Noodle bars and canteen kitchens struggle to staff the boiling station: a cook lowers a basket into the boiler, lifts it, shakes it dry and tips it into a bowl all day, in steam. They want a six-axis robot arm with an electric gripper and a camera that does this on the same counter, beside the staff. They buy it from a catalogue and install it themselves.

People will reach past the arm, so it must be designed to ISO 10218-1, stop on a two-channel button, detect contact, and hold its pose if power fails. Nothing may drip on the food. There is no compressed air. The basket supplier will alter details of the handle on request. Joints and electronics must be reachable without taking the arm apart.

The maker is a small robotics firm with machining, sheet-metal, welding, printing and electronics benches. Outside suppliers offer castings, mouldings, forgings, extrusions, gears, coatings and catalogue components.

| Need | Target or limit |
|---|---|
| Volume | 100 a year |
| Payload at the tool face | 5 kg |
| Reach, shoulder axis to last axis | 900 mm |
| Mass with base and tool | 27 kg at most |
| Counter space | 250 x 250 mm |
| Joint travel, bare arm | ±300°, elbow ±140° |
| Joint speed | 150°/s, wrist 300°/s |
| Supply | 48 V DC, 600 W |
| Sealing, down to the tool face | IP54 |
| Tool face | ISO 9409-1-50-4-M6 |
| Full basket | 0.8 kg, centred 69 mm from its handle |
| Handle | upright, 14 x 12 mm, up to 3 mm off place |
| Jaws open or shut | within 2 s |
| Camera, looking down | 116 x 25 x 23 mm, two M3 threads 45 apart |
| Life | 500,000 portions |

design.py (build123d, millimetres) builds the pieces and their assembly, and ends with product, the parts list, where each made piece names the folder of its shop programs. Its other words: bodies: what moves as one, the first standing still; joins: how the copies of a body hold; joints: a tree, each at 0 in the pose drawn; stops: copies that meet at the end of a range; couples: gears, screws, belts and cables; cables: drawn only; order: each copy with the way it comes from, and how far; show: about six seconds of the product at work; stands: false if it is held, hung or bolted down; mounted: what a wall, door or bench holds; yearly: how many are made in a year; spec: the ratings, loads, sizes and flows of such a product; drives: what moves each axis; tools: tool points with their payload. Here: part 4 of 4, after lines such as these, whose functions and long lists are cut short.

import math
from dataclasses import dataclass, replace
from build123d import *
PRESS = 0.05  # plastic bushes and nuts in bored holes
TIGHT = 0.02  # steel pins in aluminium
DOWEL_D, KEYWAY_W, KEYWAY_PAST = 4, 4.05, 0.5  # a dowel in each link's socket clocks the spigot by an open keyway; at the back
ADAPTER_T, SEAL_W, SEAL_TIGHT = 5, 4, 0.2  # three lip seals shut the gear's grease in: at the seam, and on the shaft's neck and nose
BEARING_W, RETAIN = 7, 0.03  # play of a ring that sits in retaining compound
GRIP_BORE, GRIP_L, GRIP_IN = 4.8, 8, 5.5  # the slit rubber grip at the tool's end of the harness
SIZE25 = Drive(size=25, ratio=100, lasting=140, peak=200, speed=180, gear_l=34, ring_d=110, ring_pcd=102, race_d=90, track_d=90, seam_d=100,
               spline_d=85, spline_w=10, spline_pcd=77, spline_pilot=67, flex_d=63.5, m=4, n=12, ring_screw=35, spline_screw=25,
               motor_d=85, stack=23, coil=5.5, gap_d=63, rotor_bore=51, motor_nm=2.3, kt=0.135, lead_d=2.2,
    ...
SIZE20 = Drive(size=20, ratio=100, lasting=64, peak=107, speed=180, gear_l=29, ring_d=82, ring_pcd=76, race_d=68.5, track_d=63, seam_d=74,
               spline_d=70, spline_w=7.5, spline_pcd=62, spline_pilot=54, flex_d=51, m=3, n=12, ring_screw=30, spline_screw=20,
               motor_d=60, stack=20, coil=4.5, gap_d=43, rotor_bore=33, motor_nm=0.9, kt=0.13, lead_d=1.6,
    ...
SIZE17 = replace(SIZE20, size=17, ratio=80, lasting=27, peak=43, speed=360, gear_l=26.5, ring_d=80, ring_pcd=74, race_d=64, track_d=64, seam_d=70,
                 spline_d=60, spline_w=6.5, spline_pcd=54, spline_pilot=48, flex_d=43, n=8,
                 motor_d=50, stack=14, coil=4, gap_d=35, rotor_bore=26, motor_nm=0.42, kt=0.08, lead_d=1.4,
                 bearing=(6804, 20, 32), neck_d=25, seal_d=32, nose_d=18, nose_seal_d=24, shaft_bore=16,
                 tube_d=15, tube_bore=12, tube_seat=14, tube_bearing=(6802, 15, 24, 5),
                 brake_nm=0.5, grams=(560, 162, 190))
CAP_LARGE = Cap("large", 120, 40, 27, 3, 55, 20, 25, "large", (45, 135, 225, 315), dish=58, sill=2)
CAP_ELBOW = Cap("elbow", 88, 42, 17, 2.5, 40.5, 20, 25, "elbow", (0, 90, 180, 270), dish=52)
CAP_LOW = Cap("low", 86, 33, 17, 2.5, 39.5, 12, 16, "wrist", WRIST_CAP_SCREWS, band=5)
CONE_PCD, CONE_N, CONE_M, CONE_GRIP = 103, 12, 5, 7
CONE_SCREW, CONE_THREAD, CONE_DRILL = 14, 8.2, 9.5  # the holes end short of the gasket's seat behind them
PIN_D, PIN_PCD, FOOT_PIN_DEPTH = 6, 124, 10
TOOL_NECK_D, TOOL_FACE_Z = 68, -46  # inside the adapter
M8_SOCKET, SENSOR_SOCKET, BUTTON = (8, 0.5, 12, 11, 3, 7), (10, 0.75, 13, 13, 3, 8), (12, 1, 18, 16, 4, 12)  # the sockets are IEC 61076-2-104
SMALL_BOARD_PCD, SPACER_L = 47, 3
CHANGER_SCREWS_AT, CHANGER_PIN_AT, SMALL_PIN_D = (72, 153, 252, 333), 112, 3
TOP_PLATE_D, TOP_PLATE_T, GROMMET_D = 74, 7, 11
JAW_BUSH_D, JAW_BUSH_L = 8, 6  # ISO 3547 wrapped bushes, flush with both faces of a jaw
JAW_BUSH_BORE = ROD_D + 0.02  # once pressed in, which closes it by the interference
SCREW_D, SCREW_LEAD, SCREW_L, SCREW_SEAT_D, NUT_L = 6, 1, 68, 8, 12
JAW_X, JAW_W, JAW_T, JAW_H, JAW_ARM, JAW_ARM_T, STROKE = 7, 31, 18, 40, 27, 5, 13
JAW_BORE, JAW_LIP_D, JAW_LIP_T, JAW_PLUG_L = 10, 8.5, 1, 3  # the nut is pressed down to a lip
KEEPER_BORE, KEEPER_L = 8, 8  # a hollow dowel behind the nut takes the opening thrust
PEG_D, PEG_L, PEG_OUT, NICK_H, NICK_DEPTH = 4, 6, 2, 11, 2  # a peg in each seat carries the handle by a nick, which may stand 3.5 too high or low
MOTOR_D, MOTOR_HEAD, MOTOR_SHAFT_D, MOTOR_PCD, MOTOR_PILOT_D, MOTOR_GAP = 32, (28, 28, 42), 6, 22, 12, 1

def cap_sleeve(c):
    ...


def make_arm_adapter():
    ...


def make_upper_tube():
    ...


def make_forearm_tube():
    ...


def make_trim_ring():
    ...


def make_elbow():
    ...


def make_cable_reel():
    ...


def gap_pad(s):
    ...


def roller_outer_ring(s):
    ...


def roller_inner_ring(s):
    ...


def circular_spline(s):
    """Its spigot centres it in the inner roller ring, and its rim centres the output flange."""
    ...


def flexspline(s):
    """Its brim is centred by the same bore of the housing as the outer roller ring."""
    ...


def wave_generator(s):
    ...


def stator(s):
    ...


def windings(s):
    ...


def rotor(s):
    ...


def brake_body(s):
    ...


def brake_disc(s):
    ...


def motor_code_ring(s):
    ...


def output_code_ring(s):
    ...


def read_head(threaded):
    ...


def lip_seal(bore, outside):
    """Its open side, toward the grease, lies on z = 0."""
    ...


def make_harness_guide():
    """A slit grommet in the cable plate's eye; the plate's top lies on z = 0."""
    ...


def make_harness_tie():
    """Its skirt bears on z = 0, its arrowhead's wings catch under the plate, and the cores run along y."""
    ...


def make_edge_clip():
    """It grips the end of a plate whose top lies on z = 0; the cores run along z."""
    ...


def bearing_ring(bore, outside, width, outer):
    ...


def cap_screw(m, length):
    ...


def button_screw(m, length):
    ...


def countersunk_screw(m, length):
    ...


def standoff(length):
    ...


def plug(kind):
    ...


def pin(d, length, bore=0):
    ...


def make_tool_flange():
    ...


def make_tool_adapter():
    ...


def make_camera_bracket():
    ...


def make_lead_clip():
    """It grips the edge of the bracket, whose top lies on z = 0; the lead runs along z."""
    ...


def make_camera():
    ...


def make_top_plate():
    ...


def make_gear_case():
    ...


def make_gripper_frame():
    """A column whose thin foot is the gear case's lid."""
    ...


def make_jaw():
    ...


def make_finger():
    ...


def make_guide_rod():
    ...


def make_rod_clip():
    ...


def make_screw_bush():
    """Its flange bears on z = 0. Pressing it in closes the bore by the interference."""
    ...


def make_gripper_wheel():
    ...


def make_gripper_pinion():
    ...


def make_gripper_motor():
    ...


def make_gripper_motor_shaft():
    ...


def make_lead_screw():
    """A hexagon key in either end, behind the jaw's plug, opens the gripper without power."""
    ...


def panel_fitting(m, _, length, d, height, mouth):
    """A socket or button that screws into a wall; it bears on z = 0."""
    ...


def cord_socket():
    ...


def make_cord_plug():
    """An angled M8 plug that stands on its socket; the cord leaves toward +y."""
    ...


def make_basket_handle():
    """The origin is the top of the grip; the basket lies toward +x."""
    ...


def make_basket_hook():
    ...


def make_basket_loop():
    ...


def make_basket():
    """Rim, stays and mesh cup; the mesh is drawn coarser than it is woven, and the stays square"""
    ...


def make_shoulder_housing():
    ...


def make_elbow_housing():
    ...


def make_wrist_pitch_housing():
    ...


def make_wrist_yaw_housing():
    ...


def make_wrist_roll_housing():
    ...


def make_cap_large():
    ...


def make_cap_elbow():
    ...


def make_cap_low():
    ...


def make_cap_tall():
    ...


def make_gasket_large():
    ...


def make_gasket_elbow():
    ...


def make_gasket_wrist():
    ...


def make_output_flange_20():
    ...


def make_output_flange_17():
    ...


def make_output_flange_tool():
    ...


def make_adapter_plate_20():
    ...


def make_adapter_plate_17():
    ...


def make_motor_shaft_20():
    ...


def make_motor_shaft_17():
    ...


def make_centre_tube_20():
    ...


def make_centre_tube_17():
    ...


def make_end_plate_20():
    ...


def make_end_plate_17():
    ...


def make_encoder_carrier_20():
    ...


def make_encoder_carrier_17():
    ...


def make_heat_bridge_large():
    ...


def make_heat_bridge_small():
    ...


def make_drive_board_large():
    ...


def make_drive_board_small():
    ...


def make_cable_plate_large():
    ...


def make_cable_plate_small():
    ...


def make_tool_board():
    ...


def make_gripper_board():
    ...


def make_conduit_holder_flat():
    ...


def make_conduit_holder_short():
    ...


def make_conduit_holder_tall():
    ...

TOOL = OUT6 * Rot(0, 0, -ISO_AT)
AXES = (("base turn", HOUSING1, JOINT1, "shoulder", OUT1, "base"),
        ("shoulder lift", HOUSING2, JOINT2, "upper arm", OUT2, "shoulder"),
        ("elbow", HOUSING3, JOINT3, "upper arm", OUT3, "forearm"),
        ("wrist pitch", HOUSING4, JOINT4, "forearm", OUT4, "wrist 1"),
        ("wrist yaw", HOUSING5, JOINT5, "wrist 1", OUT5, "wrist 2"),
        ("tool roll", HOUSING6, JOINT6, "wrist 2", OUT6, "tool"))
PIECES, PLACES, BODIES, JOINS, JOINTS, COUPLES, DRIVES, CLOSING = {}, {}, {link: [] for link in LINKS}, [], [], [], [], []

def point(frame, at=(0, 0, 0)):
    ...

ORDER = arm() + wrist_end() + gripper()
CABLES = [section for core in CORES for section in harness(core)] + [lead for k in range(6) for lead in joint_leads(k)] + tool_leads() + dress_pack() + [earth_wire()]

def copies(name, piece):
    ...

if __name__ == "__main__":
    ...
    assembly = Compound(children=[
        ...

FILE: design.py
        *copies("Bearing 6804 inner", bearing_ring(*SIZE17.bearing[1:], BEARING_W, False)),  # Bearing 6804 inner
        *copies("Bearing 6804 outer", bearing_ring(*SIZE17.bearing[1:], BEARING_W, True)),  # Bearing 6804 outer
        *copies("Motor read head", read_head(True)),  # Motor read head
        *copies("Output read head", read_head(False)),  # Output read head
        *copies("Output encoder ring 25", output_code_ring(SIZE25)),  # Output encoder ring 25
        *copies("Black cap screw M3x25", cap_screw(3, 25)),  # Black cap screw M3x25
        *copies("Standoff 30", standoff(30)),  # Standoff 30
        *copies("Cap screw M2x16", cap_screw(2, 16)),  # Cap screw M2x16
        *copies("Standoff 20", standoff(20)),  # Standoff 20
        *copies("Drive board large", make_drive_board_large()),  # Drive board large
        *copies("Power plug", plug("Power")),  # Power plug
        *copies("Signal plug", plug("Signal")),  # Signal plug
        *copies("Motor plug", plug("Motor")),  # Motor plug
        *copies("Brake plug", plug("Brake")),  # Brake plug
        *copies("Motor head plug", plug("Motor head")),  # Motor head plug
        *copies("Output head plug", plug("Output head")),  # Output head plug
        *copies("Standoff 15", standoff(15)),  # Standoff 15
        *copies("Cable plate large", make_cable_plate_large()),  # Cable plate large
        *copies("Harness guide", make_harness_guide()),  # Harness guide
        *copies("Harness tie", make_harness_tie()),  # Harness tie
        *copies("Edge clip", make_edge_clip()),  # Edge clip
        *copies("Heat bridge large", make_heat_bridge_large()),  # Heat bridge large
        *copies("Gap pad large", gap_pad(SIZE25)),  # Gap pad large
        *copies("Button screw M3x6", button_screw(3, 6)),  # Button screw M3x6
        *copies("Gasket large", make_gasket_large()),  # Gasket large
        *copies("Cap large", make_cap_large()),  # Cap large
        *copies("Cap sleeve 4x20", cap_sleeve(CAP_LARGE)),  # Cap sleeve 4x20
        *copies("Cap screw M3x25", cap_screw(3, 25)),  # Cap screw M3x25
        *copies("Black countersunk screw M5x16", countersunk_screw(5, 16)),  # Black countersunk screw M5x16
        *copies("Shoulder housing", make_shoulder_housing()),  # Shoulder housing
        *copies("Arm adapter", make_arm_adapter()),  # Arm adapter
        *copies("Adapter pin", pin(DOWEL_D + TIGHT, 8)),  # Adapter pin
        *copies("Link dowel 6", pin(DOWEL_D + TIGHT, 6)),  # Link dowel 6
        *copies("Link dowel 8", pin(DOWEL_D + TIGHT, 8)),  # Link dowel 8
        *copies("Link dowel 10", pin(DOWEL_D + TIGHT, 10)),  # Link dowel 10
        *copies("Black cap screw M5x14", cap_screw(CONE_M, CONE_SCREW)),  # Black cap screw M5x14
        *copies("Upper tube", make_upper_tube()),  # Upper tube
        *copies("Elbow housing", make_elbow_housing()),  # Elbow housing
        *copies("Stator 20", stator(SIZE20)),  # Stator 20
        *copies("Windings 20", windings(SIZE20)),  # Windings 20
        *copies("Motor shaft 20", make_motor_shaft_20()),  # Motor shaft 20
        *copies("Rotor 20", rotor(SIZE20)),  # Rotor 20
        *copies("Adapter plate 20", make_adapter_plate_20()),  # Adapter plate 20
        *copies("Shaft seal 20", lip_seal(SIZE20.neck_d, SIZE20.seal_d)),  # Shaft seal 20
        *copies("End plate 20", make_end_plate_20()),  # End plate 20
        *copies("Bearing 6805 inner", bearing_ring(*SIZE20.bearing[1:], BEARING_W, False)),  # Bearing 6805 inner
        *copies("Bearing 6805 outer", bearing_ring(*SIZE20.bearing[1:], BEARING_W, True)),  # Bearing 6805 outer
        *copies("Flexspline 20", flexspline(SIZE20)),  # Flexspline 20
        *copies("Wave generator 20", wave_generator(SIZE20)),  # Wave generator 20
        *copies("Crossed roller outer ring 20", roller_outer_ring(SIZE20)),  # Crossed roller outer ring 20
        *copies("Crossed roller inner ring 20", roller_inner_ring(SIZE20)),  # Crossed roller inner ring 20
        *copies("Circular spline 20", circular_spline(SIZE20)),  # Circular spline 20
        *copies("Output flange 20", make_output_flange_20()),  # Output flange 20
        *copies("Centre tube 20", make_centre_tube_20()),  # Centre tube 20
        *copies("Seam ring 20", lip_seal(SIZE20.seam_d, SIZE20.ring_d)),  # Seam ring 20
        *copies("Nose seal 20", lip_seal(SIZE20.nose_d, SIZE20.nose_seal_d)),  # Nose seal 20
        *copies("Black cap screw M3x30", cap_screw(3, 30)),  # Black cap screw M3x30
        *copies("Black cap screw M3x20", cap_screw(3, 20)),  # Black cap screw M3x20
        *copies("Brake 20", brake_body(SIZE20)),  # Brake 20
        *copies("Brake disc 20", brake_disc(SIZE20)),  # Brake disc 20
        *copies("Motor encoder ring 20", motor_code_ring(SIZE20)),  # Motor encoder ring 20
        *copies("Encoder carrier 20", make_encoder_carrier_20()),  # Encoder carrier 20
        *copies("Bearing 6803 inner", bearing_ring(*SIZE20.tube_bearing[1:], False)),  # Bearing 6803 inner
        *copies("Bearing 6803 outer", bearing_ring(*SIZE20.tube_bearing[1:], True)),  # Bearing 6803 outer
        *copies("Output encoder ring 20", output_code_ring(SIZE20)),  # Output encoder ring 20
        *copies("Standoff 24", standoff(24)),  # Standoff 24
        *copies("Standoff 14", standoff(14)),  # Standoff 14
        *copies("Drive board small", make_drive_board_small()),  # Drive board small
        *copies("Cable plate small", make_cable_plate_small()),  # Cable plate small
        *copies("Heat bridge small", make_heat_bridge_small()),  # Heat bridge small
        *copies("Gap pad small", gap_pad(SIZE17)),  # Gap pad small
        *copies("Gasket elbow", make_gasket_elbow()),  # Gasket elbow
        *copies("Cap elbow", make_cap_elbow()),  # Cap elbow
        *copies("Cap sleeve 3.5x20", cap_sleeve(CAP_ELBOW)),  # Cap sleeve 3.5x20
        *copies("Cap screw M2.5x25", cap_screw(2.5, 25)),  # Cap screw M2.5x25
        *copies("Button screw M4x8", button_screw(4, 8)),  # Button screw M4x8
        *copies("Elbow", make_elbow()),  # Elbow
        *copies("Button screw M4x10", button_screw(4, 10)),  # Button screw M4x10
        *copies("Forearm tube", make_forearm_tube()),  # Forearm tube
        *copies("Trim ring", make_trim_ring()),  # Trim ring
        *copies("Wrist pitch housing", make_wrist_pitch_housing()),  # Wrist pitch housing
        *copies("Stator 17", stator(SIZE17)),  # Stator 17
        *copies("Windings 17", windings(SIZE17)),  # Windings 17
        *copies("Motor shaft 17", make_motor_shaft_17()),  # Motor shaft 17
        *copies("Rotor 17", rotor(SIZE17)),  # Rotor 17
        *copies("Adapter plate 17", make_adapter_plate_17()),  # Adapter plate 17
        *copies("Shaft seal 17", lip_seal(SIZE17.neck_d, SIZE17.seal_d)),  # Shaft seal 17
        *copies("End plate 17", make_end_plate_17()),  # End plate 17
        *copies("Flexspline 17", flexspline(SIZE17)),  # Flexspline 17
        *copies("Wave generator 17", wave_generator(SIZE17)),  # Wave generator 17
        *copies("Crossed roller outer ring 17", roller_outer_ring(SIZE17)),  # Crossed roller outer ring 17
        *copies("Crossed roller inner ring 17", roller_inner_ring(SIZE17)),  # Crossed roller inner ring 17
        *copies("Circular spline 17", circular_spline(SIZE17)),  # Circular spline 17
        *copies("Output flange 17", make_output_flange_17()),  # Output flange 17
        *copies("Centre tube 17", make_centre_tube_17()),  # Centre tube 17
        *copies("Seam ring 17", lip_seal(SIZE17.seam_d, SIZE17.ring_d)),  # Seam ring 17
        *copies("Nose seal 17", lip_seal(SIZE17.nose_d, SIZE17.nose_seal_d)),  # Nose seal 17
        *copies("Tube grip 17", pin(SIZE17.tube_bore + SEAL_TIGHT, GRIP_L, GRIP_BORE)),  # Tube grip 17
        *copies("Brake 17", brake_body(SIZE17)),  # Brake 17
        *copies("Brake disc 17", brake_disc(SIZE17)),  # Brake disc 17
        *copies("Motor encoder ring 17", motor_code_ring(SIZE17)),  # Motor encoder ring 17
        *copies("Encoder carrier 17", make_encoder_carrier_17()),  # Encoder carrier 17
        *copies("Bearing 6802 inner", bearing_ring(*SIZE17.tube_bearing[1:], False)),  # Bearing 6802 inner
        *copies("Bearing 6802 outer", bearing_ring(*SIZE17.tube_bearing[1:], True)),  # Bearing 6802 outer
        *copies("Output encoder ring 17", output_code_ring(SIZE17)),  # Output encoder ring 17
        *copies("Gasket wrist", make_gasket_wrist()),  # Gasket wrist
        *copies("Cap low", make_cap_low()),  # Cap low
        *copies("Cap sleeve 3.5x12", cap_sleeve(CAP_LOW)),  # Cap sleeve 3.5x12
        *copies("Cap screw M2.5x16", cap_screw(2.5, 16)),  # Cap screw M2.5x16
        *copies("Wrist yaw housing", make_wrist_yaw_housing()),  # Wrist yaw housing
        *copies("Black countersunk screw M4x12", countersunk_screw(4, 12)),  # Black countersunk screw M4x12
        *copies("Wrist roll housing", make_wrist_roll_housing()),  # Wrist roll housing
        *copies("Output flange tool", make_output_flange_tool()),  # Output flange tool
        *copies("Cap tall", make_cap_tall()),  # Cap tall
        *copies("Cable reel", make_cable_reel()),  # Cable reel
        *copies("Cap screw M3x10", cap_screw(3, 10)),  # Cap screw M3x10
        *copies("Conduit holder flat", make_conduit_holder_flat()),  # Conduit holder flat
        *copies("Black button screw M3x10", button_screw(3, 10)),  # Black button screw M3x10
        *copies("Conduit holder short", make_conduit_holder_short()),  # Conduit holder short
        *copies("Conduit holder tall", make_conduit_holder_tall()),  # Conduit holder tall
        *copies("Tool flange", make_tool_flange()),  # Tool flange
        *copies("Tool pin", pin(PIN_D + TIGHT, 10)),  # Tool pin
        *copies("Tool socket", cord_socket()),  # Tool socket
        *copies("Gripper inlet", cord_socket()),  # Gripper inlet
        *copies("Cord plug", make_cord_plug()),  # Cord plug
        *copies("Board spacer", pin(6, SPACER_L, 3.2)),  # Board spacer
        *copies("Tool board", make_tool_board()),  # Tool board
        *copies("Side plug", plug("Side")),  # Side plug
        *copies("Tool plug", plug("Tool")),  # Tool plug
        *copies("Feed plug", plug("Feed")),  # Feed plug
        *copies("Supply plug", plug("Supply")),  # Supply plug
        *copies("Sensor plug", plug("Sensor")),  # Sensor plug
        *copies("Countersunk screw M4x12", countersunk_screw(4, 12)),  # Countersunk screw M4x12
        *copies("Tool adapter", make_tool_adapter()),  # Tool adapter
        *copies("Button screw M6x12", button_screw(6, 12)),  # Button screw M6x12
        *copies("Sensor socket", panel_fitting(*SENSOR_SOCKET)),  # Sensor socket
        *copies("Teach button", panel_fitting(*BUTTON)),  # Teach button
        *copies("Lead screw", make_lead_screw()),  # Lead screw
        *copies("Gripper pinion", make_gripper_pinion()),  # Gripper pinion
        *copies("Jaw", make_jaw()),  # Jaw
        *copies("Jaw bush", pin(JAW_BUSH_D + PRESS, JAW_BUSH_L, JAW_BUSH_BORE + PRESS)),  # Jaw bush
        *copies("Lead nut", pin(JAW_BORE + PRESS, NUT_L, SCREW_D + 0.1)),  # Lead nut
        *copies("Nut keeper", pin(JAW_BORE + TIGHT, KEEPER_L, KEEPER_BORE)),  # Nut keeper
        *copies("Jaw plug", pin(JAW_BORE + PRESS, JAW_PLUG_L)),  # Jaw plug
        *copies("Finger", make_finger()),  # Finger
        *copies("Finger peg", pin(PEG_D + TIGHT, PEG_L)),  # Finger peg
        *copies("Button screw M3x10", button_screw(3, 10)),  # Button screw M3x10
        *copies("Screw bush", make_screw_bush()),  # Screw bush
        *copies("Gear case", make_gear_case()),  # Gear case
        *copies("Countersunk screw M3x8", countersunk_screw(3, 8)),  # Countersunk screw M3x8
        *copies("Button screw M4x20", button_screw(4, 20)),  # Button screw M4x20
        *copies("Guide rod", make_guide_rod()),  # Guide rod
        *copies("Rod clip", make_rod_clip()),  # Rod clip
        *copies("Gripper motor", make_gripper_motor()),  # Gripper motor
        *copies("Gripper motor shaft", make_gripper_motor_shaft()),  # Gripper motor shaft
        *copies("Gripper wheel", make_gripper_wheel()),  # Gripper wheel
        *copies("Top plate", make_top_plate()),  # Top plate
        *copies("Grommet", pin(GROMMET_D + SEAL_TIGHT, TOP_PLATE_T + MOTOR_GAP, 4)),  # Grommet
        *copies("Gripper pin", pin(SMALL_PIN_D + TIGHT, 12)),  # Gripper pin
        *copies("Gripper frame", make_gripper_frame()),  # Gripper frame
        *copies("Cap screw M4x10", cap_screw(4, 10)),  # Cap screw M4x10
        *copies("Gripper board", make_gripper_board()),  # Gripper board
        *copies("Camera bracket", make_camera_bracket()),  # Camera bracket
        *copies("Cap screw M3x16", cap_screw(3, 16)),  # Cap screw M3x16
        *copies("Camera", make_camera()),  # Camera
        *copies("Lead clip", make_lead_clip()),  # Lead clip
        *copies("Basket handle", make_basket_handle()),  # Basket handle
        *copies("Basket loop", make_basket_loop()),  # Basket loop
        *copies("Basket hook", make_basket_hook()),  # Basket hook
        *copies("Basket", make_basket()),  # Basket
    ])

product = {
    "name": "Six-axis noodle cooking robot arm",
    "yearly": 100,
    "pieces": PIECES,
    "bodies": BODIES,
    # Stators, rotors, trim rings and tubes are bonded for good. On bearings, wave generators, encoder rings and gears
    # the glue is a retaining compound that a puller breaks. Thread lock and the spigots' sealant are not listed
    "joins": JOINS,
    # The ranges are the bare arm's; the controller narrows them for counter, basket and the camera's lead
    "joints": JOINTS,
    "couples": COUPLES,
    "drives": DRIVES,
    "stops": [{"joint": "grip", "at": STROKE, "between": ["Jaw-1", "Rod clip-1"]}],
    "tools": [{"on": "Tool flange-1", "at": point(TOOL, (0, 0, TOOL_FACE_Z)), "payload_kg": 5}],
    "cables": CABLES,
    "order": ORDER,
    "show": [{"move": {"base turn": 25, "tool roll": 25}, "seconds": 0.7},
             {"move": {"shoulder lift": -27, "elbow": -3, "wrist pitch": -30}, "seconds": 0.8},
             {"move": {"grip": 7}, "seconds": 0.7, "steady": True},
             {"move": {"grip": 0}, "seconds": 0.7, "steady": True},
             {"move": {"shoulder lift": -12, "elbow": 10, "wrist pitch": -2}, "seconds": 0.6},
             {"move": {"elbow": 2, "wrist pitch": -10}, "seconds": 0.25},
             {"move": {"elbow": 10, "wrist pitch": -2}, "seconds": 0.25},
             {"move": {"base turn": -25, "shoulder lift": -25, "elbow": -5, "wrist pitch": -30, "tool roll": -40}, "seconds": 0.9},
             {"move": {"wrist yaw": 85}, "seconds": 0.7},
             {"move": {name: 0 for name, *_ in AXES}, "seconds": 1}],
    "stands": False,
    "mounted": ["Mounting plate-1"],
    # The arm's 21 kg, with an estimate of 1.7 kg for the plate and 1.3 kg for adapter, gripper, camera and basket.
    # IP54 is the arm's as far as the tool flange; the gripper's gears are cased, and its rods run open.
    "spec": {"grams": 24000, "volts": 48, "watts": 600, "ip": 54, "mates": [["Tool flange-1", "PCD 50"]]},
}
